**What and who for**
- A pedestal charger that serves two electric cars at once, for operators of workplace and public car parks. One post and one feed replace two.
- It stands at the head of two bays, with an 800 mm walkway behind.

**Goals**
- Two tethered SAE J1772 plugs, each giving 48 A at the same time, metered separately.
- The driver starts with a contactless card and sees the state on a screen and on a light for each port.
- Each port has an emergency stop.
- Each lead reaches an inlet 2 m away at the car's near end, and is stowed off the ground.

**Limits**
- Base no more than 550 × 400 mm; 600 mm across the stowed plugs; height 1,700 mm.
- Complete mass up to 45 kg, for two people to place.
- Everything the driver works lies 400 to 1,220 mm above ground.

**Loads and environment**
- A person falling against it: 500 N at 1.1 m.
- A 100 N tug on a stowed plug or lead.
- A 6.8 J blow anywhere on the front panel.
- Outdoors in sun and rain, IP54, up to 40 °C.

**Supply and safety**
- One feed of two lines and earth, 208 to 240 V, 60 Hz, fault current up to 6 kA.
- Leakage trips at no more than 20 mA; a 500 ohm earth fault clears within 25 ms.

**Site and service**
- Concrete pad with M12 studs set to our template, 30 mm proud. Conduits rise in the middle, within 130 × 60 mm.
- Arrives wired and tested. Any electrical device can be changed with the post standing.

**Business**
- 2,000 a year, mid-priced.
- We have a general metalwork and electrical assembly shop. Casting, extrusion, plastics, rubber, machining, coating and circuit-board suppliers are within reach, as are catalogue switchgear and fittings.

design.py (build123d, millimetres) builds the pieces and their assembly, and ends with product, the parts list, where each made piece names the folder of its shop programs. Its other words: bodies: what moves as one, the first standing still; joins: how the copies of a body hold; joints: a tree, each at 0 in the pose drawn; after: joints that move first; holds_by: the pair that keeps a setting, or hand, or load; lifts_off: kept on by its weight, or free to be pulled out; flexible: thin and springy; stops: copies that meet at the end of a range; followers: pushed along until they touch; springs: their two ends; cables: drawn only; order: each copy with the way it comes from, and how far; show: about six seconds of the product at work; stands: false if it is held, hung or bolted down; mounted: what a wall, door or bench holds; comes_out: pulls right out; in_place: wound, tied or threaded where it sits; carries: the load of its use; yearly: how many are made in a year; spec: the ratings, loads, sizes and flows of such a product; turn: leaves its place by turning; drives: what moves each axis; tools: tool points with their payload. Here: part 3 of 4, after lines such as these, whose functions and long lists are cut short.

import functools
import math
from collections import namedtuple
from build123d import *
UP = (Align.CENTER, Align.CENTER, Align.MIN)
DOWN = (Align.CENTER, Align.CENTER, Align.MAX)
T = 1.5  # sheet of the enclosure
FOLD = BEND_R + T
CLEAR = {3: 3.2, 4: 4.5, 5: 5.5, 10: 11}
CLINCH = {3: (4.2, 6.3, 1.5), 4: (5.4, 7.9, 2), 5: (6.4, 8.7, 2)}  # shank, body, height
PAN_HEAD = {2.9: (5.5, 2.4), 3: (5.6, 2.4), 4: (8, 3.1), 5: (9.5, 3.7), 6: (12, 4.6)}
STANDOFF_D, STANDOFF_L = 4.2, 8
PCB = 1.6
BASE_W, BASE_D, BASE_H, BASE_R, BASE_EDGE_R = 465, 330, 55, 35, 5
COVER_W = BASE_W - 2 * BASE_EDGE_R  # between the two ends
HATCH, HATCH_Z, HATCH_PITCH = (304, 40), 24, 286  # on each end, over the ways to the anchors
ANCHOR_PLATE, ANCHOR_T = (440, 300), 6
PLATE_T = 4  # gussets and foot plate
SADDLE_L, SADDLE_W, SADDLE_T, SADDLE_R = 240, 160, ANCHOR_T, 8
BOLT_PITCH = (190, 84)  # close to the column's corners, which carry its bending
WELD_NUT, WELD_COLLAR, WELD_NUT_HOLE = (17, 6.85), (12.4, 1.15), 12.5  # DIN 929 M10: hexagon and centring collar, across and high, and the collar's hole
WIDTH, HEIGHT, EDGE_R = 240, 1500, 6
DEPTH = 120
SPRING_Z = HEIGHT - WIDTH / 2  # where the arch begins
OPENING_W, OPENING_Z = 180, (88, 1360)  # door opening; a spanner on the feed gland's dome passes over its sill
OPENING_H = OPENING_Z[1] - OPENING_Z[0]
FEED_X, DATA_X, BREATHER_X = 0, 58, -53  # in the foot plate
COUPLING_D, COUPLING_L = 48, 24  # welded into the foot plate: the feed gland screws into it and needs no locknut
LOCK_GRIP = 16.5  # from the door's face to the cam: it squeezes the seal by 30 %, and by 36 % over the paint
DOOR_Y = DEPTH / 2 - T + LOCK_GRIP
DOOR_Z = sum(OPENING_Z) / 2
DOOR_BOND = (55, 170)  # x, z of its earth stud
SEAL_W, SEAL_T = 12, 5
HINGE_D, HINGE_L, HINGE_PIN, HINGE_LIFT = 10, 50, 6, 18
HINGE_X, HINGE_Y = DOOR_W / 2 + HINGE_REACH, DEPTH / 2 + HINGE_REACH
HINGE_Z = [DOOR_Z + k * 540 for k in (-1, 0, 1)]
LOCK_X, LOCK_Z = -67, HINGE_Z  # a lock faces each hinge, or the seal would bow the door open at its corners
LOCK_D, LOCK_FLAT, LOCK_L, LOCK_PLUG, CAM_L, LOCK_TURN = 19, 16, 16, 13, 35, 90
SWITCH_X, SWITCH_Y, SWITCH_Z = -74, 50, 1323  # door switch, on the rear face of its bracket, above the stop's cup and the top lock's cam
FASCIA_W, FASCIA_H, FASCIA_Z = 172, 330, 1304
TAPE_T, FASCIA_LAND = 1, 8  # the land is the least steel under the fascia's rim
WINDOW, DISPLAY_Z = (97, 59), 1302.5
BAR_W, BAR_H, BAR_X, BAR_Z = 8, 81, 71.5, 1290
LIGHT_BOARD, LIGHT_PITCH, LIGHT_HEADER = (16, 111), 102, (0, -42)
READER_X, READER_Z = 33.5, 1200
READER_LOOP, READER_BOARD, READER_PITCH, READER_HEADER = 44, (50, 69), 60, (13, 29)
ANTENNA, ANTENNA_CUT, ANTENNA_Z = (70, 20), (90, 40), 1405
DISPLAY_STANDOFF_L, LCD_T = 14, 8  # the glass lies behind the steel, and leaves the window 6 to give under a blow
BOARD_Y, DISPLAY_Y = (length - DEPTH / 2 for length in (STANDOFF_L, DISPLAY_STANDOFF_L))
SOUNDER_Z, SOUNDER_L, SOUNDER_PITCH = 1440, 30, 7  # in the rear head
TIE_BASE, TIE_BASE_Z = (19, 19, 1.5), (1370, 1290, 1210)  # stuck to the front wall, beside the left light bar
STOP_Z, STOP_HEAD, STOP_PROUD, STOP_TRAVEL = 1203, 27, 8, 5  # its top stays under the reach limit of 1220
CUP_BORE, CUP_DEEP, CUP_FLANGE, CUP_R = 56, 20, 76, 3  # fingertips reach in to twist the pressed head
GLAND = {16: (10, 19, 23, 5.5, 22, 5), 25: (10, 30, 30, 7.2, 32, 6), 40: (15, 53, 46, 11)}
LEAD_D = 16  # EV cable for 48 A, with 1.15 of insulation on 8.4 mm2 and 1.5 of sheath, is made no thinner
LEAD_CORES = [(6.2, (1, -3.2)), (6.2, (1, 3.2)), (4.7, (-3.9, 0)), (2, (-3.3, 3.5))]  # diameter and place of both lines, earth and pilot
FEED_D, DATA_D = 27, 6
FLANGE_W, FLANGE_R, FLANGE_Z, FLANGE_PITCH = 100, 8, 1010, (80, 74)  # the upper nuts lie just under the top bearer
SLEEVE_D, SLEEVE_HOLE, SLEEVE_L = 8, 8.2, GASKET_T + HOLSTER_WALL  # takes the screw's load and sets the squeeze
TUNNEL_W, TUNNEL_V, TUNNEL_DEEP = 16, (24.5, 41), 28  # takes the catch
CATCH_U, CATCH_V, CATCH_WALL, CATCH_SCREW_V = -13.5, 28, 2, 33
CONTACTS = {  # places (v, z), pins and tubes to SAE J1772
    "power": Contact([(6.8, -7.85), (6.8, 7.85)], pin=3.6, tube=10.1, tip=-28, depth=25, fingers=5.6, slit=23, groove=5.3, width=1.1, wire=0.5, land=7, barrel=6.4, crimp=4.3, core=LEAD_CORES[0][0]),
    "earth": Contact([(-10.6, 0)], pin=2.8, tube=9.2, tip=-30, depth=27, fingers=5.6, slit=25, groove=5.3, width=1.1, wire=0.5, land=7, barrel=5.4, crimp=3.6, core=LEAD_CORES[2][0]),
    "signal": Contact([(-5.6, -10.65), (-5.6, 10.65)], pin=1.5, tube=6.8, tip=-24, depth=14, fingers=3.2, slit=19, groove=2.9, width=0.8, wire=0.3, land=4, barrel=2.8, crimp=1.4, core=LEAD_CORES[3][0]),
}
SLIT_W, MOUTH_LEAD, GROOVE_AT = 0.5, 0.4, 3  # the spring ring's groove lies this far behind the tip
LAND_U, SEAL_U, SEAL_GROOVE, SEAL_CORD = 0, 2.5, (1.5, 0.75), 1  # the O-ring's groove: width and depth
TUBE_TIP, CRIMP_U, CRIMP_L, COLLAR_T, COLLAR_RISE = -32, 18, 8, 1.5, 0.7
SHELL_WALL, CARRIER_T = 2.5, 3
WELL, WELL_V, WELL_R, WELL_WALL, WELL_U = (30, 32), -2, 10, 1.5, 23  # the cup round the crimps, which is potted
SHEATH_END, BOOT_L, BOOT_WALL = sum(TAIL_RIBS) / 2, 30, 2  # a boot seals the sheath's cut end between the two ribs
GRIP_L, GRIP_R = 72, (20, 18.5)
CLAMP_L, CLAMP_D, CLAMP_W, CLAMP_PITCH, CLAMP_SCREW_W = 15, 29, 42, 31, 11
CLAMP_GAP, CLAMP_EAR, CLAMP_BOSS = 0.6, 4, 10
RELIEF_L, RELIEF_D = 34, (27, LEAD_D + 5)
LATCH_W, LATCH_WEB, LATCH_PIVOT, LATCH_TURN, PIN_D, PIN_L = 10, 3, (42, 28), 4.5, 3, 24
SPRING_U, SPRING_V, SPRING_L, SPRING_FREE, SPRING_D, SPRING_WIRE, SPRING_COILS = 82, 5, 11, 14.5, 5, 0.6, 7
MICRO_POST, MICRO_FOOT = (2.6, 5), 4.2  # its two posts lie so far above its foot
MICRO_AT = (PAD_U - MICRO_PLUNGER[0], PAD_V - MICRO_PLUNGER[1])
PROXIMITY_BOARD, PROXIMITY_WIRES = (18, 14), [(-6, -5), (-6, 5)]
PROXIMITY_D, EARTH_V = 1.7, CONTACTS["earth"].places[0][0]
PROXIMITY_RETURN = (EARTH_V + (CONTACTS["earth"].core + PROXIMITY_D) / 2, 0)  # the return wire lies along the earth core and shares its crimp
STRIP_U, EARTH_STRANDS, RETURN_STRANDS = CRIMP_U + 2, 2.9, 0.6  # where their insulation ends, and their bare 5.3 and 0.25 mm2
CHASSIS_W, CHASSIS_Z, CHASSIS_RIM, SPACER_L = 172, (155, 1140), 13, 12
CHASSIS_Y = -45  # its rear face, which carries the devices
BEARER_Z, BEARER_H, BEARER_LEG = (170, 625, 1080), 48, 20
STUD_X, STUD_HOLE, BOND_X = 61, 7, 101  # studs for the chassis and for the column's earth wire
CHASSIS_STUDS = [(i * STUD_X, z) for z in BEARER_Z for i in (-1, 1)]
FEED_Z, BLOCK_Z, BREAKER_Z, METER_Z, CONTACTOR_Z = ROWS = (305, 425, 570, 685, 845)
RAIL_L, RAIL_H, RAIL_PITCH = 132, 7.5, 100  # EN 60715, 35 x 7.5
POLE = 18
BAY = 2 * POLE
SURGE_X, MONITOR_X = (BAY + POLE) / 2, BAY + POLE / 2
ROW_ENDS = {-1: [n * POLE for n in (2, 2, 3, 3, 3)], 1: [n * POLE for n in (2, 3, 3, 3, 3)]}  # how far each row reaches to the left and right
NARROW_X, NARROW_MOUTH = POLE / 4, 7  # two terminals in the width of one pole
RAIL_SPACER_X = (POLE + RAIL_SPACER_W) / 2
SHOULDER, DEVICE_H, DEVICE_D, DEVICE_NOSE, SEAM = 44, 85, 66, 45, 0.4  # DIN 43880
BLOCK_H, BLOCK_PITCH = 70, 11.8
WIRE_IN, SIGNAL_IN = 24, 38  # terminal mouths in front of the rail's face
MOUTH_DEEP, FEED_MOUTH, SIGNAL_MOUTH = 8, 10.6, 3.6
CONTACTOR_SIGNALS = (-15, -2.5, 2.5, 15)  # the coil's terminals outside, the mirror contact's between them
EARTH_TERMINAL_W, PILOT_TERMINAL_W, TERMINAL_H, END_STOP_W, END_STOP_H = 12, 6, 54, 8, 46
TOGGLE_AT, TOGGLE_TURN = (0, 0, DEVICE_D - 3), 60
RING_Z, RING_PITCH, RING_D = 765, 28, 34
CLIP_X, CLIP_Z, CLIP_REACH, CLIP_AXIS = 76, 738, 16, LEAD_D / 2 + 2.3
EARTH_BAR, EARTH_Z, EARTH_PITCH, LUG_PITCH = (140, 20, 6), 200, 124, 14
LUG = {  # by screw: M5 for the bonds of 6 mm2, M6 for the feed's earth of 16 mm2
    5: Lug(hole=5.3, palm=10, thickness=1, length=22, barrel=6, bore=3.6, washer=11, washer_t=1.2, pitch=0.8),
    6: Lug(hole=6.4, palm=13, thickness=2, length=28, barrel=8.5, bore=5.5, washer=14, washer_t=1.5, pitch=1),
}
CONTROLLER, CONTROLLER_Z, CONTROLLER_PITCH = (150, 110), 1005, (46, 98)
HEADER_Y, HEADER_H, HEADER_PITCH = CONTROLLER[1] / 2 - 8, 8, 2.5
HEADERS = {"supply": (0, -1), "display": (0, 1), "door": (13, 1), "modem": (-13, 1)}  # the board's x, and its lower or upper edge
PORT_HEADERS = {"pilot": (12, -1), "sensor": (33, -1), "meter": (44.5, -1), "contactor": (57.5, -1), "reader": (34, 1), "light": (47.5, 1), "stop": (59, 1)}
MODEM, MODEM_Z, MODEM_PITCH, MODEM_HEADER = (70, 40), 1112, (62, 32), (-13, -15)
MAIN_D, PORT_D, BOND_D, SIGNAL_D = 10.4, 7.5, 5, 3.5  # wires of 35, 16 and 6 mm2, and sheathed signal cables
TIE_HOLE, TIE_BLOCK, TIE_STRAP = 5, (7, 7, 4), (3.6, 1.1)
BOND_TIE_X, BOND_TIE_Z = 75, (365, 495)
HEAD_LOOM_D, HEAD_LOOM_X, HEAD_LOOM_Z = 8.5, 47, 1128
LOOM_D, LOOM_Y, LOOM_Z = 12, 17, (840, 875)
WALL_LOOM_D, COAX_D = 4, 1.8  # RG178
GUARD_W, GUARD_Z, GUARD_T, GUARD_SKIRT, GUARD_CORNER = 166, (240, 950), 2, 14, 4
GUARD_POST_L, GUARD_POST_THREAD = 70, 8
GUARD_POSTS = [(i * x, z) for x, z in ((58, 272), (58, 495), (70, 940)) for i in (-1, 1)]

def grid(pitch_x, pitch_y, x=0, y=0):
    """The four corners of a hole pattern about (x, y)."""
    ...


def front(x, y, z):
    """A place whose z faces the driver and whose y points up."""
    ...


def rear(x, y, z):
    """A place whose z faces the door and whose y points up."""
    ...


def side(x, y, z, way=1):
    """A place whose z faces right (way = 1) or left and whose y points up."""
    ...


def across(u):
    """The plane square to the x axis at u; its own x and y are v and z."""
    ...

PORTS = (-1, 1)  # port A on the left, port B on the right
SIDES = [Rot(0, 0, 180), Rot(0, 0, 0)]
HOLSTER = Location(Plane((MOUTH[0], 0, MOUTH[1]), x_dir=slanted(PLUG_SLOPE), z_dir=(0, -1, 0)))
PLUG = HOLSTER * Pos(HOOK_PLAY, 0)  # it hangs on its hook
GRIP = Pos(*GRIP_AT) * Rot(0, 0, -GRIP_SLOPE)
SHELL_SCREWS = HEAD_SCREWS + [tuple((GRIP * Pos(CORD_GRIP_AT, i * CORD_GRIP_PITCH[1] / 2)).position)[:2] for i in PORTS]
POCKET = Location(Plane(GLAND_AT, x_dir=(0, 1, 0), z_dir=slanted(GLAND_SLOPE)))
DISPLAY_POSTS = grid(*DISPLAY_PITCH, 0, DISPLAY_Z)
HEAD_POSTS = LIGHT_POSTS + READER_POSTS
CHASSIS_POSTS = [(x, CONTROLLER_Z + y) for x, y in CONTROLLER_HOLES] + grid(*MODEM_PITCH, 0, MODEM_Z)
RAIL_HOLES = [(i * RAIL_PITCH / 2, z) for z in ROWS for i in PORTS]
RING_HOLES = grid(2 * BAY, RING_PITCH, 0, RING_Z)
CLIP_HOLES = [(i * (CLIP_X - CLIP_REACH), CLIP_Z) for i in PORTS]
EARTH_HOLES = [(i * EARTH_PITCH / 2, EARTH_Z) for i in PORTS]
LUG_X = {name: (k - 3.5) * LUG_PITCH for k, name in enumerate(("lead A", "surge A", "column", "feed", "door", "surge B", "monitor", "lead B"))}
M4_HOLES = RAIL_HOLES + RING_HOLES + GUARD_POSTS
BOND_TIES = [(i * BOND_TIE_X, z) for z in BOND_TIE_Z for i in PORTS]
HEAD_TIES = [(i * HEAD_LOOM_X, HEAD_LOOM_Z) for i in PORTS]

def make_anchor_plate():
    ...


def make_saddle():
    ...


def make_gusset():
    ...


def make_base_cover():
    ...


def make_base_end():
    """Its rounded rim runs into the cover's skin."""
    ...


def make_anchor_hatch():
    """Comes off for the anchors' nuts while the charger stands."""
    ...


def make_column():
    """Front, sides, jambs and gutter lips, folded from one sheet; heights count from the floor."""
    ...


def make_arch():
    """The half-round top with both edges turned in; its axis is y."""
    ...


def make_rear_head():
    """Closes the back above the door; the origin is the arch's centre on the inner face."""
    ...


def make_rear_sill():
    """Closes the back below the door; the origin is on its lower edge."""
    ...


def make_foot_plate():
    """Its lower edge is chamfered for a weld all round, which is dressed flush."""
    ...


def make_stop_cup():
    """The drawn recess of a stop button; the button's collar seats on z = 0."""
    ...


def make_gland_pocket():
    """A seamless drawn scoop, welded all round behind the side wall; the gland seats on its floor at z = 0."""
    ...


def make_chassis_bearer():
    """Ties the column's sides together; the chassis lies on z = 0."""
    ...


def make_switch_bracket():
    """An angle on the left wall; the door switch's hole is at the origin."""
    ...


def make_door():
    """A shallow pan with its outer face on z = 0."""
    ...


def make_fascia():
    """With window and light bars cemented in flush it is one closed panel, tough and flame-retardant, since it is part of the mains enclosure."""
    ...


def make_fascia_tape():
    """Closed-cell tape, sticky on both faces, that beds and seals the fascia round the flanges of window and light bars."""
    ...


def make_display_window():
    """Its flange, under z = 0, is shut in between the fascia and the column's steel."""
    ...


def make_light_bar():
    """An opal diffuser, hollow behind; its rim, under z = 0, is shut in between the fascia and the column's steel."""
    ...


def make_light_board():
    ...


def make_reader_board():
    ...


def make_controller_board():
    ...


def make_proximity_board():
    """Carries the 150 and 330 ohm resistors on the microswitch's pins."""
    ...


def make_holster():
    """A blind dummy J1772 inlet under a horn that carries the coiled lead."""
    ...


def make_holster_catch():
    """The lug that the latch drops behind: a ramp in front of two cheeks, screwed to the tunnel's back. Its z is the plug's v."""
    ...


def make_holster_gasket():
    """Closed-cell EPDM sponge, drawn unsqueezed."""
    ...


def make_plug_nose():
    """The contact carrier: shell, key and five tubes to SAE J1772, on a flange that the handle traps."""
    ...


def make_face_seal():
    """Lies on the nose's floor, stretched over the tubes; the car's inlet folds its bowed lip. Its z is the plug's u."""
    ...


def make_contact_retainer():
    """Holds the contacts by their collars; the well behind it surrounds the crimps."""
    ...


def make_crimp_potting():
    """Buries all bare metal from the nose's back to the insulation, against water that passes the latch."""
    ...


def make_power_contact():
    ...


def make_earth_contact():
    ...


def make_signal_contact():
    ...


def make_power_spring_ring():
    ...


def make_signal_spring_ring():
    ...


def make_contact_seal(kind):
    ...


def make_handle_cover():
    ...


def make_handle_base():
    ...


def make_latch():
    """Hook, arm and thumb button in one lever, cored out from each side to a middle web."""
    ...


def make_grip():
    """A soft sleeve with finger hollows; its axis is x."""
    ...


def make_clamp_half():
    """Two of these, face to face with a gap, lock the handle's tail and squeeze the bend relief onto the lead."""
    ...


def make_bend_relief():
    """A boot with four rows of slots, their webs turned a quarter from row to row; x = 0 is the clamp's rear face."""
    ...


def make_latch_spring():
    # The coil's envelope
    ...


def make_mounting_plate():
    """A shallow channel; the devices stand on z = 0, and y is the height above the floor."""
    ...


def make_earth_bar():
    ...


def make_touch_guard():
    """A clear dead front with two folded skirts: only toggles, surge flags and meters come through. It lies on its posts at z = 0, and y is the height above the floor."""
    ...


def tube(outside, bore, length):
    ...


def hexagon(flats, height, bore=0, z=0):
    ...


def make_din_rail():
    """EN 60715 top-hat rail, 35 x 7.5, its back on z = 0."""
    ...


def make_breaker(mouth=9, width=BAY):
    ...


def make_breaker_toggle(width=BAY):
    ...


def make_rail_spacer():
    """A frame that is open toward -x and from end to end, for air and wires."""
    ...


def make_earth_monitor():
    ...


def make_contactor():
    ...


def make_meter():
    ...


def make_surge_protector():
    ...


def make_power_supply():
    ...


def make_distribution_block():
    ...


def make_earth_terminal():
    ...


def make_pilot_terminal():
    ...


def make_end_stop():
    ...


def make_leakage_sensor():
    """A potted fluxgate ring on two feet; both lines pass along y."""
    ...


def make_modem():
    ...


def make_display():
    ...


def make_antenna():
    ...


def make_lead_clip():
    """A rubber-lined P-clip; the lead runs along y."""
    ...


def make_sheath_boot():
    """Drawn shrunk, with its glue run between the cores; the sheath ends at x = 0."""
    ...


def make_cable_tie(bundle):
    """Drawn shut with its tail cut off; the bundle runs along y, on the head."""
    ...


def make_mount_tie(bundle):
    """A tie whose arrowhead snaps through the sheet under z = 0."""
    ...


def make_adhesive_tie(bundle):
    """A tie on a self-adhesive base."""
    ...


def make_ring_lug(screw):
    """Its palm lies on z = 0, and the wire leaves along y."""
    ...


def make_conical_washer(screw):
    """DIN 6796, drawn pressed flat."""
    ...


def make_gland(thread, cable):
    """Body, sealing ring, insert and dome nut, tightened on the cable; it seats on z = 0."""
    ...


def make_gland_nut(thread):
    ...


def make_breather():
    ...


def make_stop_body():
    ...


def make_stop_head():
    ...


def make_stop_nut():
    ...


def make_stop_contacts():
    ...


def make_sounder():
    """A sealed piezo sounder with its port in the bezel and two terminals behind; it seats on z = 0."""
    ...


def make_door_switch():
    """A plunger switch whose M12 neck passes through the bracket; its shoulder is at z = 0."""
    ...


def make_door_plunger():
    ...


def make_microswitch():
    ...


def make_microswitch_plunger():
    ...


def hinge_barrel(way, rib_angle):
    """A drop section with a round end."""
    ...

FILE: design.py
def make_hinge_pin_half():
    """The lower half with its pin and brass ring."""
    with BuildPart() as half:
        Cylinder(HINGE_PIN / 2, HINGE_LIFT, align=UP)
        chamfer(half.edges().group_by(Axis.Z)[-1], 0.9)
        Cylinder(HINGE_D / 2 - 0.2, 1)
        add(hinge_barrel(-1, -90))
    return half.part


def make_hinge_socket_half():
    with BuildPart() as half:
        add(hinge_barrel(1, 180))
        Cylinder(HINGE_PIN / 2 + 0.1, HINGE_LIFT + 1, align=UP, mode=Mode.SUBTRACT)
    return half.part


def make_door_seal():
    """Self-adhesive foam strip, butted at the corners and drawn unsqueezed."""
    width, height = (size + 2 * FOLD for size in (OPENING_W, OPENING_H))
    with BuildPart() as seal:
        Box(width + SEAL_W, height + SEAL_W, SEAL_T, align=DOWN)
        Box(width - SEAL_W, height - SEAL_W, SEAL_T, align=DOWN, mode=Mode.SUBTRACT)
    return seal.part


def make_lock_barrel():
    with BuildPart() as barrel:
        Cylinder(LOCK_D / 2, LOCK_L, align=DOWN)
        Box(LOCK_D, LOCK_FLAT, 2 * LOCK_L, mode=Mode.INTERSECT)
        Cylinder(11.5, 2.5, align=UP)
        chamfer(barrel.edges().group_by(Axis.Z)[-1], 1)
        Hole(LOCK_PLUG / 2 + 0.05)
    return barrel.part


def make_lock_cam():
    """The lock's plug with its keyway, cam and screw."""
    with BuildPart() as plug:
        with Locations((0, 0, 2.5)):
            Cylinder(LOCK_PLUG / 2, LOCK_GRIP + 2.5, align=DOWN)
            Box(2.3, 7.8, 15, align=DOWN, mode=Mode.SUBTRACT)
        with BuildSketch(Plane.YZ.offset(-8)):  # the cam's edges are bent back as ramps
            with Locations((0, -LOCK_GRIP)):
                Polygon((3, 0), (-3, 0), (-10, -2.5), (-10, -4.5), (-3, -2), (3, -2), (10, -4.5), (10, -2.5), align=None)
        extrude(amount=CAM_L + 8)
        add(hexagon(8, 3.5, z=-LOCK_GRIP - 5.5))
    return plug.part


# ---------------------------------------------------------------- Fasteners


def make_pan_screw(d, length):
    head, height = PAN_HEAD[d]
    with BuildPart() as screw:
        Cylinder(head / 2, height, align=UP)
        fillet(screw.edges().group_by(Axis.Z)[-1], height / 2)
        Cylinder(d / 2, length, align=DOWN)
        with Locations([Pos(0, 0, height) * Rot(0, 0, a) for a in (0, 90)]):
            Box(head / 2, d / 5, height, mode=Mode.SUBTRACT)
    return screw.part


def make_wafer_screw():
    with BuildPart() as screw:
        Cylinder(6, 1.2, align=UP)
        fillet(screw.edges().group_by(Axis.Z)[-1], 0.9)
        Cylinder(2.5, 10, align=DOWN)
        with BuildSketch(Plane.XY.offset(-1)):
            RegularPolygon(1.25, 6, major_radius=False)
        extrude(amount=3, mode=Mode.SUBTRACT)
    return screw.part


def make_guard_post():
    with BuildPart() as post:
        add(hexagon(7, GUARD_POST_L))
        Cylinder(2, GUARD_POST_THREAD, align=DOWN)
        with Locations((0, 0, GUARD_POST_L)):
            Hole(2, GUARD_POST_THREAD + 2)
    return post.part


def make_foot_bolt():
    with BuildPart() as bolt:
        Cylinder(8, 10, align=UP)
        chamfer(bolt.edges().group_by(Axis.Z)[-1], 0.9)
        Cylinder(5, 25, align=DOWN)
        with BuildSketch(Plane.XY.offset(10)):
            RegularPolygon(4, 6, major_radius=False)
        extrude(amount=-5.5, mode=Mode.SUBTRACT)
    return bolt.part


def make_weld_nut():
    """Drawn as welded, with its three projections melted down; the collar lies under z = 0."""
    with BuildPart() as nut:
        Cylinder(WELD_COLLAR[0] / 2, WELD_COLLAR[1], align=DOWN)
        Hole(CLEAR[10] / 2)
        add(hexagon(*WELD_NUT, 10))
    return nut.part


def make_clinch_nut(d):
    shank, body, height = CLINCH[d]
    with BuildPart() as nut:
        Cylinder(body / 2, height, align=UP)
        Cylinder(shank / 2, 0.9, align=DOWN)
        Hole(d / 2)
    return nut.part


def make_clinch_stud():
    with BuildPart() as stud:
        Cylinder(2.5, 12, align=UP)
        chamfer(stud.edges().group_by(Axis.Z)[-1], 0.6)
    return stud.part


def make_weld_stud():
    with BuildPart() as stud:
        add(make_clinch_stud())
        Cylinder(3.25, 1, align=UP)
    return stud.part


def make_flange_nut():
    with BuildPart() as nut:
        add(hexagon(8, 5, 5))
        add(tube(11.8, 5, 1))
    return nut.part


def make_latch_pin():
    with BuildPart() as pin:
        Cylinder(PIN_D / 2, PIN_L, align=UP)
        chamfer(pin.edges().filter_by(GeomType.CIRCLE), 0.3)
    return pin.part


# ---------------------------------------------------------------- Places

HATCHES = [turn * side(BASE_W / 2, 0, HATCH_Z) for turn in SIDES]
HATCH_HOLES = [hatch * Pos(i * HATCH_PITCH / 2, 0) for hatch in HATCHES for i in PORTS]
HOLSTERS = [turn * HOLSTER for turn in SIDES]
PLUGS = [turn * PLUG for turn in SIDES]
CLAMPS = [plug * GRIP * Pos(GRIP_L, 0) * Rot(a, 0, 0) for plug in PLUGS for a in (0, 180)]
STOPS = [turn * side(WIDTH / 2 - CUP_DEEP, 0, STOP_Z) for turn in SIDES]
POCKETS = [turn * POCKET for turn in SIDES]
FLANGES = [turn * side(WIDTH / 2, 0, FLANGE_Z) for turn in SIDES]
FLANGE_HOLES = [flange * Pos(*at) for flange in FLANGES for at in grid(*FLANGE_PITCH)]
LOCKS = [rear(LOCK_X, DOOR_Y, z) for z in LOCK_Z]
BONDS = [rear(-BOND_X, CHASSIS_Y - T, BEARER_Z[0]) * Rot(0, 0, 180), front(DOOR_BOND[0], DOOR_Y - T - 1, DOOR_BOND[1])]  # where the lugs lie
FLIP = Rot(180, 0, 0)
BEHIND = Pos(0, 0, -T) * FLIP  # on the other face of the sheet
FLOOR_Z = BASE_H + PLATE_T
RAIL_Y = CHASSIS_Y + RAIL_H
WIRE_Y = RAIL_Y + WIRE_IN
POST_Y = CHASSIS_Y - T + STANDOFF_L
EARTH_Y = CHASSIS_Y + SPACER_L + EARTH_BAR[2]
ON_BAR = {name: rear(x, EARTH_Y, EARTH_Z) * Rot(0, 0, 180 if name in ("column", "feed", "door") else 0) for name, x in LUG_X.items()}
BAR_LUGS = [place for name, place in ON_BAR.items() if name != "feed"]
FEED_LUG = ON_BAR["feed"]
GUARD_Y = CHASSIS_Y + GUARD_POST_L
SOUNDER = rear(0, DEPTH / 2, SOUNDER_Z)


def on_rail(x, z):
    return rear(x, RAIL_Y, z)


def contact_places(*kinds, u=lambda c: 0):
    return [plug * across(u(CONTACTS[kind])).location * Pos(*at) for plug in PLUGS for kind in kinds for at in CONTACTS[kind].places]


def ring_groove(c):
    return c.tip + GROOVE_AT


def seal_groove(c):
    return SEAL_U


def copies(piece, places):
    return [place * piece for place in places]


if __name__ == "__main__":
    assembly = Compound(children=[
        Location() * make_anchor_plate(),  # Anchor plate-1
        Pos(0, 0, ANCHOR_T) * make_saddle(),  # Saddle-1
        *copies(make_gusset(), [turn * side(i * BOLT_PITCH[0] / 2, SADDLE_W / 2, ANCHOR_T) for turn in SIDES for i in PORTS]),  # Gusset
        *copies(make_weld_nut(), [Pos(x, y, BASE_H - T - SADDLE_T) * FLIP for x, y in grid(*BOLT_PITCH)]),  # Weld nut
        Location() * make_base_cover(),  # Base cover-1
        *copies(make_base_end(), [turn * side(COVER_W / 2, 0, 0) for turn in SIDES]),  # Base end
        *copies(make_clinch_nut(5), [hole * BEHIND for hole in HATCH_HOLES]),  # Hatch nut
        *copies(make_anchor_hatch(), HATCHES),  # Anchor hatch
        *copies(make_wafer_screw(), [hole * Pos(0, 0, T) for hole in HATCH_HOLES]),  # Hatch screw

        Location() * make_column(),  # Column-1
        Pos(0, 0, SPRING_Z) * make_arch(),  # Arch-1
        rear(0, DEPTH / 2 - T, SPRING_Z) * make_rear_head(),  # Rear head-1
        rear(0, DEPTH / 2 - T, BASE_H) * make_rear_sill(),  # Rear sill-1
        Pos(0, 0, BASE_H) * make_foot_plate(),  # Foot plate-1
        *copies(make_stop_cup(), STOPS),  # Stop cup
        *copies(make_gland_pocket(), POCKETS),  # Gland pocket
        rear(SWITCH_X, SWITCH_Y, SWITCH_Z) * make_switch_bracket(),  # Switch bracket-1
        *copies(tube(STANDOFF_D, 3, STANDOFF_L), [rear(x, -DEPTH / 2, z) for x, z in HEAD_POSTS]),  # Head standoff
        *copies(tube(STANDOFF_D, 3, DISPLAY_STANDOFF_L), [rear(x, -DEPTH / 2, z) for x, z in DISPLAY_POSTS]),  # Display standoff
        *copies(make_clinch_nut(5), [hole * BEHIND for hole in FLANGE_HOLES]),  # Holster nut
        *copies(make_chassis_bearer(), [rear(0, CHASSIS_Y - T, z) for z in BEARER_Z]),  # Chassis bearer
        *copies(make_clinch_stud(), [rear(x, CHASSIS_Y - 2 * T, z) for x, z in CHASSIS_STUDS]),  # Chassis stud
        BONDS[0] * Pos(0, 0, -T) * make_clinch_stud(),  # Column earth stud-1
        BONDS[1] * Pos(0, 0, -1) * make_weld_stud(),  # Door earth stud-1
        *copies(tube(20, 10.5, 2), [Pos(x, y, FLOOR_Z) for x, y in grid(*BOLT_PITCH)]),  # Foot washer
        *copies(make_foot_bolt(), [Pos(x, y, FLOOR_Z + 2) for x, y in grid(*BOLT_PITCH)]),  # Foot bolt

        rear(0, DOOR_Y, DOOR_Z) * make_door(),  # Door-1
        rear(0, DOOR_Y - T, DOOR_Z) * make_door_seal(),  # Door seal-1
        *copies(make_hinge_pin_half(), [Pos(HINGE_X, HINGE_Y, z) for z in HINGE_Z]),  # Hinge pin half
        *copies(make_hinge_socket_half(), [Pos(HINGE_X, HINGE_Y, z) for z in HINGE_Z]),  # Hinge socket half
        *copies(make_lock_barrel(), LOCKS),  # Lock barrel
        *copies(make_lock_cam(), LOCKS),  # Lock cam
        *copies(hexagon(22, 3, LOCK_D), [lock * BEHIND for lock in LOCKS]),  # Lock nut
        rear(SWITCH_X, SWITCH_Y - T, SWITCH_Z) * make_door_switch(),  # Door switch-1
        rear(SWITCH_X, SWITCH_Y - T, SWITCH_Z) * make_door_plunger(),  # Door switch plunger-1
        rear(SWITCH_X, SWITCH_Y, SWITCH_Z) * hexagon(14, 3, 12),  # Door switch nut-1

        front(0, -DEPTH / 2, FASCIA_Z) * make_fascia_tape(),  # Fascia tape-1
        front(0, -DEPTH / 2 - TAPE_T, FASCIA_Z) * make_fascia(),  # Fascia-1
        front(0, -DEPTH / 2 - TAPE_T, DISPLAY_Z) * make_display_window(),  # Display window-1
        *copies(make_light_bar(), [front(i * BAR_X, -DEPTH / 2 - TAPE_T, BAR_Z) for i in PORTS]),  # Light bar
        rear(0, DISPLAY_Y, DISPLAY_Z) * make_display(),  # Display-1
        *copies(make_light_board(), [front(i * BAR_X, BOARD_Y + PCB, BAR_Z) for i in PORTS]),  # Light board
        *copies(make_reader_board(), [rear(i * READER_X, BOARD_Y, READER_Z) for i in PORTS]),  # Reader board
        rear(0, -DEPTH / 2, ANTENNA_Z) * make_antenna(),  # Antenna-1
        *copies(make_pan_screw(3, 6), [rear(x, y + PCB, z) for y, posts in ((DISPLAY_Y, DISPLAY_POSTS), (BOARD_Y, HEAD_POSTS)) for x, z in posts]),  # Head screw
        SOUNDER * make_sounder(),  # Sounder-1
        SOUNDER * BEHIND * make_stop_nut(),  # Sounder nut-1
        *copies(make_adhesive_tie(WALL_LOOM_D), [rear(-BOND_X, T - DEPTH / 2, z) for z in TIE_BASE_Z]),  # Adhesive tie

        *copies(make_stop_body(), STOPS),  # Stop button body
        *copies(make_stop_head(), STOPS),  # Stop button head
        *copies(make_stop_nut(), [stop * BEHIND for stop in STOPS]),  # Stop button nut
        *copies(make_stop_contacts(), STOPS),  # Stop button contacts
        *copies(make_gland(25, LEAD_D), POCKETS),  # Lead gland
        *copies(make_gland_nut(25), [pocket * BEHIND for pocket in POCKETS]),  # Lead gland nut
        Pos(FEED_X, 0, BASE_H) * tube(COUPLING_D, 40, COUPLING_L),  # Feed coupling-1
        Pos(FEED_X, 0, BASE_H + COUPLING_L) * make_gland(40, FEED_D),  # Feed gland-1
        Pos(DATA_X, 0, FLOOR_Z) * make_gland(16, DATA_D),  # Data gland-1
        Pos(DATA_X, 0, BASE_H) * FLIP * make_gland_nut(16),  # Data gland nut-1
        Pos(BREATHER_X, 0, BASE_H) * FLIP * make_breather(),  # Breather-1
        Pos(BREATHER_X, 0, FLOOR_Z) * hexagon(17, 5, 12),  # Breather nut-1
        *copies(make_holster_gasket(), FLANGES),  # Holster gasket
        *copies(make_holster(), HOLSTERS),  # Holster
        *copies(make_holster_catch(), [holster * Pos(0, TUNNEL_V[0]) * Rot(-90, 0, 0) for holster in HOLSTERS]),  # Holster catch
        *copies(make_pan_screw(2.9, 9.5), [holster * across(CATCH_WALL - TUNNEL_DEEP).location * Pos(CATCH_SCREW_V, 0, 0.07) for holster in HOLSTERS]),  # Catch screw
        *copies(tube(SLEEVE_D, 5.3, SLEEVE_L), FLANGE_HOLES),  # Holster sleeve
        *copies(make_wafer_screw(), [hole * Pos(0, 0, SLEEVE_L) for hole in FLANGE_HOLES]),  # Holster screw

        *copies(make_plug_nose(), PLUGS),  # Plug nose
        *copies(make_face_seal(), [plug * across(SHELL_WALL).location for plug in PLUGS]),  # Face seal
        *copies(make_power_contact(), contact_places("power")),  # Power contact
        *copies(make_earth_contact(), contact_places("earth")),  # Earth contact
        *copies(make_signal_contact(), contact_places("signal")),  # Signal contact
        *copies(make_power_spring_ring(), contact_places("power", "earth", u=ring_groove)),  # Power spring ring
        *copies(make_signal_spring_ring(), contact_places("signal", u=ring_groove)),  # Signal spring ring
        *copies(make_contact_seal("power"), contact_places("power", "earth", u=seal_groove)),  # Power O-ring
        *copies(make_contact_seal("signal"), contact_places("signal", u=seal_groove)),  # Signal O-ring
        *copies(make_contact_retainer(), PLUGS),  # Contact retainer
        *copies(make_crimp_potting(), PLUGS),  # Crimp potting
        *copies(make_sheath_boot(), [plug * GRIP * Pos(SHEATH_END, 0) for plug in PLUGS]),  # Sheath boot
        *copies(make_handle_base(), PLUGS),  # Handle base
        *copies(make_handle_cover(), PLUGS),  # Handle cover

        *copies(make_pan_screw(2.9, 9.5), [plug * Pos(*at, SHELL_WALL) for plug in PLUGS for at in SHELL_SCREWS]),  # Handle screw
        *copies(make_latch(), PLUGS),  # Latch
        *copies(make_latch_pin(), [plug * Pos(*LATCH_PIVOT, -PIN_L / 2) for plug in PLUGS]),  # Latch pin
        *copies(make_latch_spring(), [plug * Pos(SPRING_U, SPRING_V) * Rot(-90, 0, 0) for plug in PLUGS]),  # Latch spring
        *copies(make_microswitch(), [plug * Pos(*MICRO_AT) for plug in PLUGS]),  # Microswitch
        *copies(make_microswitch_plunger(), [plug * Pos(*MICRO_AT) for plug in PLUGS]),  # Microswitch plunger
        *copies(make_proximity_board(), [plug * Pos(MICRO_AT[0], MICRO_AT[1] - MICRO_FOOT) * Rot(90, 0, 0) for plug in PLUGS]),  # Proximity board
        *copies(make_grip(), [plug * GRIP for plug in PLUGS]),  # Grip
        *copies(make_clamp_half(), CLAMPS),  # Clamp half
        *copies(make_pan_screw(2.9, 13), [clamp * Pos(CLAMP_SCREW_W, CLAMP_PITCH / 2, CLAMP_EAR) for clamp in CLAMPS]),  # Clamp screw
        *copies(make_bend_relief(), [plug * GRIP * Pos(GRIP_L + CLAMP_L, 0) for plug in PLUGS]),  # Bend relief

        rear(0, CHASSIS_Y, 0) * make_mounting_plate(),  # Mounting plate-1
        *copies(make_flange_nut(), [rear(x, CHASSIS_Y, z) for x, z in CHASSIS_STUDS]),  # Chassis nut
        *copies(make_clinch_nut(4), [rear(x, CHASSIS_Y, z) * BEHIND for x, z in M4_HOLES]),  # Clinch nut M4
        *copies(make_clinch_nut(5), [rear(x, CHASSIS_Y, z) * BEHIND for x, z in CLIP_HOLES + EARTH_HOLES]),  # Clinch nut M5
        *copies(tube(STANDOFF_D, 3, STANDOFF_L), [rear(x, CHASSIS_Y - T, z) for x, z in CHASSIS_POSTS]),  # Chassis standoff
        *copies(make_din_rail(), [rear(0, CHASSIS_Y, z) for z in ROWS]),  # DIN rail
        *copies(make_pan_screw(4, 8), [rear(x, CHASSIS_Y + 1, z) for x, z in RAIL_HOLES]),  # Rail screw
        on_rail(0, FEED_Z) * make_breaker(FEED_MOUTH),  # Main switch-1
        on_rail(0, FEED_Z) * Pos(TOGGLE_AT) * make_breaker_toggle(),  # Main switch toggle-1
        *copies(make_surge_protector(), [on_rail(i * SURGE_X, FEED_Z) for i in PORTS]),  # Surge protector
        *copies(make_distribution_block(), [on_rail(i * POLE, BLOCK_Z) for i in PORTS]),  # Terminal block
        *copies(make_breaker(), [on_rail(i * BAY, BREAKER_Z) for i in PORTS]),  # Port breaker
        *copies(make_breaker_toggle(), [on_rail(i * BAY, BREAKER_Z) * Pos(TOGGLE_AT) for i in PORTS]),  # Port breaker toggle
        on_rail(0, BREAKER_Z) * make_breaker(NARROW_MOUTH, POLE),  # Control breaker-1
        on_rail(0, BREAKER_Z) * Pos(TOGGLE_AT) * make_breaker_toggle(POLE),  # Control breaker toggle-1
        *copies(make_rail_spacer(), [on_rail(i * RAIL_SPACER_X, BREAKER_Z) * turn for i, turn in zip(PORTS, SIDES)]),  # Rail spacer
        on_rail(MONITOR_X, BLOCK_Z) * make_earth_monitor(),  # Earth monitor-1
        *copies(make_meter(), [on_rail(i * BAY, METER_Z) for i in PORTS]),  # Energy meter
        on_rail(0, METER_Z) * make_power_supply(),  # Power supply-1
        *copies(make_contactor(), [on_rail(i * BAY, CONTACTOR_Z) for i in PORTS]),  # Contactor
        *copies(make_earth_terminal(), [on_rail(i * (POLE - EARTH_TERMINAL_W / 2), CONTACTOR_Z) for i in PORTS]),  # Earth terminal
        *copies(make_pilot_terminal(), [on_rail(i * PILOT_TERMINAL_W / 2, CONTACTOR_Z) for i in PORTS]),  # Pilot terminal
        *copies(make_end_stop(), [on_rail(i * (reach + END_STOP_W / 2), z) for i in PORTS for z, reach in zip(ROWS, ROW_ENDS[i])]),  # End stop
        *copies(make_leakage_sensor(), [rear(i * BAY, CHASSIS_Y, RING_Z) for i in PORTS]),  # Leakage sensor
        *copies(make_pan_screw(4, 8), [rear(x, CHASSIS_Y + 2.5, z) for x, z in RING_HOLES]),  # Sensor screw
        *copies(make_lead_clip(), [rear(i * CLIP_X, CHASSIS_Y, CLIP_Z) * turn for i, turn in zip(PORTS, SIDES)]),  # Lead clip
        *copies(make_pan_screw(5, 10), [rear(x, CHASSIS_Y + 1.6, z) for x, z in CLIP_HOLES]),  # Clip screw
        *copies(tube(10, 5.3, SPACER_L), [rear(x, CHASSIS_Y, z) for x, z in EARTH_HOLES]),  # Earth bar spacer
        rear(0, CHASSIS_Y + SPACER_L, EARTH_Z) * make_earth_bar(),  # Earth bar-1
        *copies(make_pan_screw(5, 25), [rear(x, EARTH_Y, z) for x, z in EARTH_HOLES]),  # Earth bar screw
        *copies(make_ring_lug(5), BAR_LUGS + BONDS),  # Earth lug
        *copies(make_conical_washer(5), [place * Pos(0, 0, LUG[5].thickness) for place in BAR_LUGS]),  # Lug washer
        *copies(make_pan_screw(5, 8), [place * Pos(0, 0, LUG[5].thickness + LUG[5].washer_t) for place in BAR_LUGS]),  # Lug screw
        FEED_LUG * make_ring_lug(6),  # Feed earth lug-1
        FEED_LUG * Pos(0, 0, LUG[6].thickness) * make_conical_washer(6),  # Feed lug washer-1
        FEED_LUG * Pos(0, 0, LUG[6].thickness + LUG[6].washer_t) * make_pan_screw(6, 10),  # Feed lug screw-1
        *copies(make_flange_nut(), [bond * Pos(0, 0, LUG[5].thickness) for bond in BONDS]),  # Earth nut
        rear(0, POST_Y, CONTROLLER_Z) * make_controller_board(),  # Controller board-1
        rear(0, POST_Y, MODEM_Z) * make_modem(),  # Modem-1
        *copies(make_pan_screw(3, 6), [rear(x, POST_Y + PCB, z) for x, z in CHASSIS_POSTS]),  # Board screw
        *copies(make_mount_tie(BOND_D), [rear(x, CHASSIS_Y, z) for x, z in BOND_TIES]),  # Earth wire tie
        *copies(make_mount_tie(HEAD_LOOM_D), [rear(x, CHASSIS_Y, z) for x, z in HEAD_TIES]),  # Head loom tie
        *copies(make_mount_tie(DATA_D), [rear(BOND_X, CHASSIS_Y - T, z) for z in BEARER_Z]),  # Data cable tie
        rear(-BOND_X, CHASSIS_Y - T, BEARER_Z[2]) * make_mount_tie(WALL_LOOM_D),  # Sounder wire tie-1
        *copies(make_cable_tie(LOOM_D), [side(-LOOM_D / 2 - TIE_BLOCK[2], LOOM_Y, z) for z in LOOM_Z]),  # Loom tie
        *copies(make_guard_post(), [rear(x, CHASSIS_Y, z) for x, z in GUARD_POSTS]),  # Guard post
        rear(0, GUARD_Y, 0) * make_touch_guard(),  # Touch guard-1
        *copies(tube(9, 4.3, 0.8), [rear(x, GUARD_Y + GUARD_T, z) for x, z in GUARD_POSTS]),  # Guard washer
        *copies(make_pan_screw(4, 10), [rear(x, GUARD_Y + GUARD_T + 0.8, z) for x, z in GUARD_POSTS]),  # Guard screw
    ])


# ---------------------------------------------------------------- Product

X, Y, Z = Vector(1, 0, 0), Vector(0, 1, 0), Vector(0, 0, 1)
WHITE, BLACK, GREY = "#efedf0 paint", "#161616 plastic", "light grey plastic"
SHEET, STEEL, SPRING_STEEL = "galvanised steel DX51D", "mild steel S235", "stainless spring steel 301"
LINES, EARTH, PILOT, SIGNAL = {-1: "black plastic", 1: "red plastic"}, "green plastic", "blue plastic", "grey plastic"
PORT = [(1, "A", -1), (2, "B", 1)]  # number, letter, side
STOP_UNIT = "emergency stop button 22 mm, low 27 mm head, twist release, 2 NC, 3 A 240 V, IP65"
LOCK_UNIT = "weatherproof quarter-turn key lock, barrel 19 x 16, tongue 35"
HINGE_UNIT = "weld-on barrel hinge with weld ribs, 10 across, 50 long, with fixed brass ring"
SWITCH_UNIT = "door interlock plunger switch M12, 1 NO, 5 A 250 V"
MICRO_UNIT = "long-stroke microswitch 13.3 x 10.1 x 5.4 with two posts, travel 3.3, 0.1 A 30 V, PCB, sealed"
BREAKER_UNIT, CONTROL_UNIT = "circuit breaker 2-pole C63 240 V 6 kA", "compact circuit breaker 2-pole C6 240 V 6 kA, 18 wide"
MAIN_UNIT = "rail main switch (isolator) 2-pole 125 A 240 V, padlockable"
GLAND_UNIT = {d: f"black UV-proof dome gland M{d} x 1.5 for cable of {fits} mm, IP68" for d, fits in ((16, "4.5 to 10"), (25, "9 to 17"), (40, "22 to 32"))}
SOUNDER_UNIT = "panel piezo buzzer 22 mm, 3 to 24 V DC 15 mA, 85 dB, with gasket, IP65"
BREATHER_UNIT = "membrane vent plug M12 x 1.5, nylon, IP68"


def at(place, *point):
    return (place * Pos(*point)).position


def way(place, *direction):
    return at(place, *direction) - place.position


def names(piece, last, first=1):
    return [f"{piece}-{n}" for n in range(first, last + 1)]


def share(piece, n, each):
    """The copies that belong to side n."""
    return names(piece, n * each, (n - 1) * each + 1)


def made(material, finish, *pieces, **more):
    return {piece: {"folder": piece.lower().replace(" ", "_"), "material": material, "finish": finish, **more} for piece in pieces}


def unit(name, material, finish, grams, *threads):
    return {"bought": name, "material": material, "finish": finish, "grams": grams, **({"threads": threads} if threads else {})}


def thread(male, d, pitch, start, end, x=0):
    return {"male": male, "d": d, "pitch": pitch, "from": [x, 0, start], "to": [x, 0, end]}


def gland_unit(d, grams):
    return unit(GLAND_UNIT[d], "PA6", BLACK, grams, thread(True, d, 1.5, 0, 1 - GLAND[d][0]))


def gland_pieces(piece, d, grams):
    return {piece: gland_unit(d, grams), f"{piece} nut": unit(GLAND_UNIT[d], "PA6", BLACK, grams / 6, thread(False, d, 1.5, 0, GLAND[d][5]))}


def put(pieces, source=None, travel=40):
    step = {"put": [pieces] if isinstance(pieces, str) else pieces}
    return step if source is None else {**step, "from": source, "travel": travel}


def put_by(pieces, *path):
    return {**put(pieces), "path": path}


def wire(d, finish, *points, body="frame"):
    """Each point is (place, direction), or (place, direction, body)."""
    return {"d": d, "finish": finish, "through": [[(*on, body)[0], Vector(point), Vector(heading).normalized()] for point, heading, *on in points]}


def terminal(x, row, end, heading=Z, height=DEVICE_H):
    """The floor of a rail device's upper (end = 1) or lower mouth."""
    return (x, WIRE_Y, row + end * (height / 2 - MOUTH_DEEP)), heading


def lug(place, leaving=1, screw=5):
    return at(place, 0, LUG[screw].length - 1, LUG[screw].barrel / 2), way(place, 0, leaving, 0)


def link(d, finish, start, end, bulge=0, heights=(DEVICE_H, DEVICE_H)):
    """From a device's upper mouth at (x, row) to the lower mouth of one above it; where links cross, they bulge apart."""
    (x0, row0), (x1, row1) = start, end
    z0, z1 = row0 + heights[0] / 2, row1 - heights[1] / 2
    middle = [(((x0 + x1) / 2, WIRE_Y + bulge, (z0 + z1) / 2), (2.4 * (x1 - x0), 0, z1 - z0))] if bulge else []
    return wire(d, finish, terminal(x0, row0, 1, height=heights[0]), ((x0, WIRE_Y, z0), Z), *middle, ((x1, WIRE_Y, z1), Z), terminal(x1, row1, -1, height=heights[1]))


def half_turn(start, end):
    """Up from start, and over to come down at end."""
    middle, spoke = (Vector(start) + Vector(end)) / 2, (Vector(start) - Vector(end)) / 2
    axis = Axis((0, 0, 0), spoke.cross(Z))
    return [(middle + spoke.rotate(axis, a), Z.rotate(axis, a)) for a in (0, 45, 90, 135, 180)]


def to_controller(d, finish, header, *points, pin=0):
    """A cable that ends in an arch over one of the controller's headers, at (the product's x, the board's y)."""
    x, y, z = header[0] + pin * HEADER_PITCH, POST_Y + PCB, CONTROLLER_Z + header[1]
    last = Vector(points[-1][0])
    heading = Vector(x - last.X, 0, z - last.Z).normalized()
    return wire(d, finish, *points, (Vector(x, y + HEADER_H + ARCH_R, z) - heading * ARCH_R, heading), ((x, y + HEADER_H, z), -Y), ((x, y, z), -Y))


def header(name, i=0):
    x, end = PORT_HEADERS[name] if i else HEADERS[name]
    return (i * x if i else -x), end * HEADER_Y


def from_device(x, row):
    """Up out of a rail device's signal terminal."""
    return [((x, RAIL_Y + SIGNAL_IN, row + DEVICE_H / 2 - deep), Z) for deep in (MOUTH_DEEP, 0)]


def from_head(x, z, board_y=BOARD_Y):
    """Out of a header behind the fascia, and down."""
    y = board_y + PCB
    return ((x, y, z), Y), ((x, y + HEADER_H, z), Y), ((x, y + HEADER_H + ARCH_R, z - ARCH_R), -Z)


def head_loom(i, outer, behind, pin=0):
    """One of the four places in the loom that passes the modem on side i."""
    x, y = i * (HEAD_LOOM_X + outer * SIGNAL_D / 2) + pin * SIGNAL_D / 2, CHASSIS_Y + TIE_BLOCK[2] + (HEAD_LOOM_D + behind * SIGNAL_D) / 2
    fan = Vector(i * outer, 1 + behind)
    return [*[((x, y, HEAD_LOOM_Z + z), -Z) for z in (6, -6)], (Vector(x, y, MODEM_Z - 8) + fan, fan - Z * 6)]


CLIP_Y, SHEATH_Z, FEED_SHEATH_Z, ARCH_R = CHASSIS_Y + CLIP_AXIS, CONTACTOR_Z - 30, 130, 17
COIL_R = 52
RISE = [((139.5, 2.5, 489.5), (9, 5, -2)), ((150.5, 15, 492), (3, 8, 4)), ((154, 41, 533), (0, 4, 12)), ((153, COIL_R, 610), Z),
        ((144, COIL_R, 715), (-1, 0, 8)), ((135, COIL_R, 820), Z)]
COIL = [(140, 1063, 0), (148.5, 847, -8), (157, 1048.5, 0), (165.5, 851, -8), (174, 1052, 0)]  # x, z and skew of the lead's tops and bottoms in turn
HANG = [((176, -54, 830), -Z), ((183, -62, 605), (1, 0, -10)), ((192, -43, 547), (3, 7, -7)), ((206, -6, 531), (4, 10, 0)), ((224, 27, 548), (5, 5, 7)),
        ((244, 36, 592), (4, -1, 10)), ((263, 6, 745), (1, -5, 12))]


def lead(n, port, i):
    """From the chassis through the gland, up to the horn, round it three times, and in a bight to the plug."""
    pocket, grip = POCKETS[n - 1], PLUGS[n - 1] * GRIP
    outside = list(RISE)
    for k, (x, z, skew) in enumerate(COIL):
        over = -1 if k % 2 else 1
        turn = Pos(x, 0, z - over * COIL_R) * Rot(0, 0, skew)
        for a in (0, 45, 90, 135, 180):
            spoke = (Y * over).rotate(Axis.X, a)
            outside.append((at(turn, *spoke * COIL_R), way(turn, *X.cross(spoke))))
    outside = [(at(SIDES[n - 1], *point), way(SIDES[n - 1], *heading)) for point, heading in outside + HANG]
    return wire(LEAD_D, "black rubber", *[((i * CLIP_X, CLIP_Y, z), -Z) for z in (SHEATH_Z, CLIP_Z, CLIP_Z - 20)], ((i * (CLIP_X - 5), 0, 557), -Z),
                *[(at(pocket, 0, 0, z), way(pocket, *Z)) for z in (-GLAND[25][0], GLAND[25][2])], *outside,
                *[(at(grip, w, 0), way(grip, *-X), f"plug {port}") for w in (GRIP_L + CLAMP_L + RELIEF_L, GRIP_L, SHEATH_END)])


def plug_wires(n, port):
    """The lead's four cores to their contacts, and the proximity board to its contact and to earth.
    SAE J1772: facing the plug with its latch up, proximity is on the left and the pilot on the right."""
    plug = PLUGS[n - 1]
    forward = way(plug, *-X)
    (line_1, line_2), (earth,), (proximity, pilot) = (c.places for c in CONTACTS.values())
    cores = zip(LEAD_CORES, (LINES[-1], LINES[1], EARTH, PILOT), (line_1, line_2, earth, pilot), (CRIMP_U, CRIMP_U, STRIP_U, CRIMP_U))
    tails = [((38, 0, -13), (-2, -2, 0), proximity, CRIMP_U), ((33, -2, -1), (-2, -2, -1), PROXIMITY_RETURN, STRIP_U)]
    strands = [(EARTH_STRANDS, earth, EARTH_V - RETURN_STRANDS / 2), (RETURN_STRANDS, PROXIMITY_RETURN, EARTH_V + EARTH_STRANDS / 2)]  # side by side in the earth crimp
    board = MICRO_AT[1] - MICRO_FOOT
    return [
        *[wire(d, colour, *[(at(plug * GRIP, w, v, z), way(plug * GRIP, *-X)) for w in (SHEATH_END, 0)], (at(plug, 60, v - 3, z), forward),
               *[(at(plug, w, *end), forward) for w in (WELL_U - 1, last)], body=f"plug {port}")
          for (d, (v, z)), colour, end, last in cores],
        *[wire(PROXIMITY_D, "white plastic", (at(plug, MICRO_AT[0] + u, board, z), way(plug, *Y)), (at(plug, MICRO_AT[0] + u - 6.5, board + 6, z), forward),
               (at(plug, *via), way(plug, *heading)), *[(at(plug, w, *end), forward) for w in (WELL_U - 1, last)], body=f"plug {port}")
          for (u, z), (via, heading, end, last) in zip(PROXIMITY_WIRES, tails)],
        *[wire(d, "copper", (at(plug, STRIP_U, *start), forward), *[(at(plug, w, v, 0), forward) for w in (CRIMP_U, CRIMP_U - CRIMP_L)], body=f"plug {port}")
          for d, start, v in strands],
    ]


def power_wires(port, i):
    """Mains and earth of one side, inside the column."""
    poles = {line: i * BAY + line * POLE / 2 for line in LINES}
    earth_x, top, bond_y = i * (POLE - EARTH_TERMINAL_W / 2), CONTACTOR_Z + DEVICE_H / 2, CHASSIS_Y + TIE_BLOCK[2] + BOND_D / 2
    into_block, out_of_block = (DEVICE_H, BLOCK_H), (BLOCK_H, DEVICE_H)

    def core(k, colour, end, rise, height):
        d, (y, x) = LEAD_CORES[k]
        start = (i * (CLIP_X + x), CLIP_Y + y)
        return wire(d, colour, ((*start, SHEATH_Z), Z), *half_turn((*start, top + rise), (end, WIRE_Y, top + rise)), terminal(end, CONTACTOR_Z, 1, -Z, height))

    def into_feed_row(x):
        return ((x, WIRE_Y, FEED_Z - DEVICE_H / 2), Z), terminal(x, FEED_Z, -1)

    return [
        wire(MAIN_D, LINES[i], ((FEED_X + i * 6, 3, FEED_SHEATH_Z), Z), *into_feed_row(i * POLE / 2)),
        link(MAIN_D, LINES[i], (i * POLE / 2, FEED_Z), (i * (POLE - BLOCK_PITCH), BLOCK_Z), heights=into_block),
        link(BOND_D, LINES[i], (i * SURGE_X, FEED_Z), (i * (POLE + BLOCK_PITCH), BLOCK_Z), heights=into_block),
        link(PORT_D, LINES[i], (i * (POLE + BLOCK_PITCH), BLOCK_Z), (poles[i], BREAKER_Z), heights=out_of_block),
        link(PORT_D, LINES[i], (i * POLE, BLOCK_Z), (-poles[-i], BREAKER_Z), i * 7, out_of_block),
        link(3.6, LINES[i], (i * (POLE - BLOCK_PITCH), BLOCK_Z), (i * NARROW_X, BREAKER_Z), -i, out_of_block),
        link(3.6, LINES[i], (i * NARROW_X, BREAKER_Z), (i * POLE / 2, METER_Z)),
        *[link(PORT_D, LINES[line], (x, BREAKER_Z), (x, METER_Z)) for line, x in poles.items()],
        *[wire(PORT_D, LINES[line], terminal(x, METER_Z, 1), ((i * BAY + line * 5, WIRE_Y, RING_Z), Z), terminal(x, CONTACTOR_Z, -1)) for line, x in poles.items()],
        wire(BOND_D, EARTH, lug(ON_BAR[f"surge {port}"]), *into_feed_row(i * SURGE_X)),
        wire(BOND_D, EARTH, lug(ON_BAR[f"lead {port}"]), *[((i * BOND_TIE_X, bond_y, z), Z) for z in (FEED_Z - 20, *BOND_TIE_Z, BREAKER_Z + 10)],
             *[((i * 64.5, CHASSIS_Y + 12, METER_Z + z), Z) for z in (-50, 20)], ((i * 59, CHASSIS_Y + 8, RING_Z), (-i, 0, 8)),
             ((i * 32, CHASSIS_Y + 12, RING_Z + 24), (-6 * i, 2, 1)), ((earth_x, WIRE_Y, CONTACTOR_Z - TERMINAL_H / 2), Z), terminal(earth_x, CONTACTOR_Z, -1, height=TERMINAL_H)),
        core(0, LINES[i], poles[i], 3, DEVICE_H),
        core(1, LINES[-i], poles[-i], 5, DEVICE_H),
        core(2, EARTH, earth_x, 9, TERMINAL_H),
        core(3, PILOT, i * PILOT_TERMINAL_W / 2, 9, TERMINAL_H),
    ]


def signal_wires(n, i):
    """What reaches the controller from one side."""
    pilot_x = i * PILOT_TERMINAL_W / 2
    tail = Vector(-i, 1, 0).normalized()

    def loom(x, y):
        return [((i * x, LOOM_Y + y, z), Z) for z in (*LOOM_Z, LOOM_Z[-1] + 10)]

    def stop_terminal(block, y):
        return at(STOPS[n - 1], block * 5, y, -39)

    return [
        to_controller(2.4, LINES[i], header("supply"), terminal(i * POLE / 2, METER_Z, 1), ((i * POLE / 2, WIRE_Y, METER_Z + DEVICE_H / 2), Z), ((i * 3, LOOM_Y + 4, RING_Z + 30), Z),
                      *loom(1.2, 4.8), pin=0.8 * i),
        to_controller(SIGNAL_D / 2, PILOT, header("pilot", i), terminal(pilot_x, CONTACTOR_Z, -1, -Z, TERMINAL_H), ((pilot_x, WIRE_Y, CONTACTOR_Z - 30), -Z),
                      ((pilot_x, 0, CONTACTOR_Z - 43), Y), ((pilot_x / 2, LOOM_Y - 5, CONTACTOR_Z - 30), Z), *loom(1, -4.5)),
        to_controller(SIGNAL_D, SIGNAL, header("sensor", i), (Vector(i * BAY, WIRE_Y, RING_Z) + tail * RING_D / 2, tail), *loom(SIGNAL_D / 2, -SIGNAL_D / 2)),
        to_controller(SIGNAL_D, SIGNAL, header("meter", i), *from_device(i * BAY, METER_Z), ((i * 26, 15, RING_Z), (-2 * i, 1, 4)), *loom(SIGNAL_D / 2, SIGNAL_D / 2)),
        *[to_controller(SIGNAL_D / 2, colour, header("contactor", i), *from_device(i * BAY + x, CONTACTOR_Z), pin=k - 1.5)
          for k, (x, colour) in enumerate(zip(CONTACTOR_SIGNALS, (LINES[-1], SIGNAL, SIGNAL, LINES[1])))],
        *[to_controller(SIGNAL_D / 2, LINES[line], header("stop", i), *[(stop_terminal(line, y), -Z) for y in (-13, -30)], *head_loom(i, 1, 1, line / 2), pin=line / 2)
          for line in LINES],
        wire(SIGNAL_D / 2, LINES[1], (stop_terminal(-1, 13), Z), *half_turn(stop_terminal(-1, 21), stop_terminal(1, 21)), (stop_terminal(1, 13), -Z)),  # both blocks in series
        to_controller(SIGNAL_D, SIGNAL, header("reader", i), *from_head(i * READER_X - READER_HEADER[0], READER_Z + READER_HEADER[1]), *head_loom(i, -1, -1)),
        to_controller(SIGNAL_D, SIGNAL, header("light", i), *from_head(i * BAR_X, BAR_Z + LIGHT_HEADER[1]), *head_loom(i, 1, -1)),
    ]
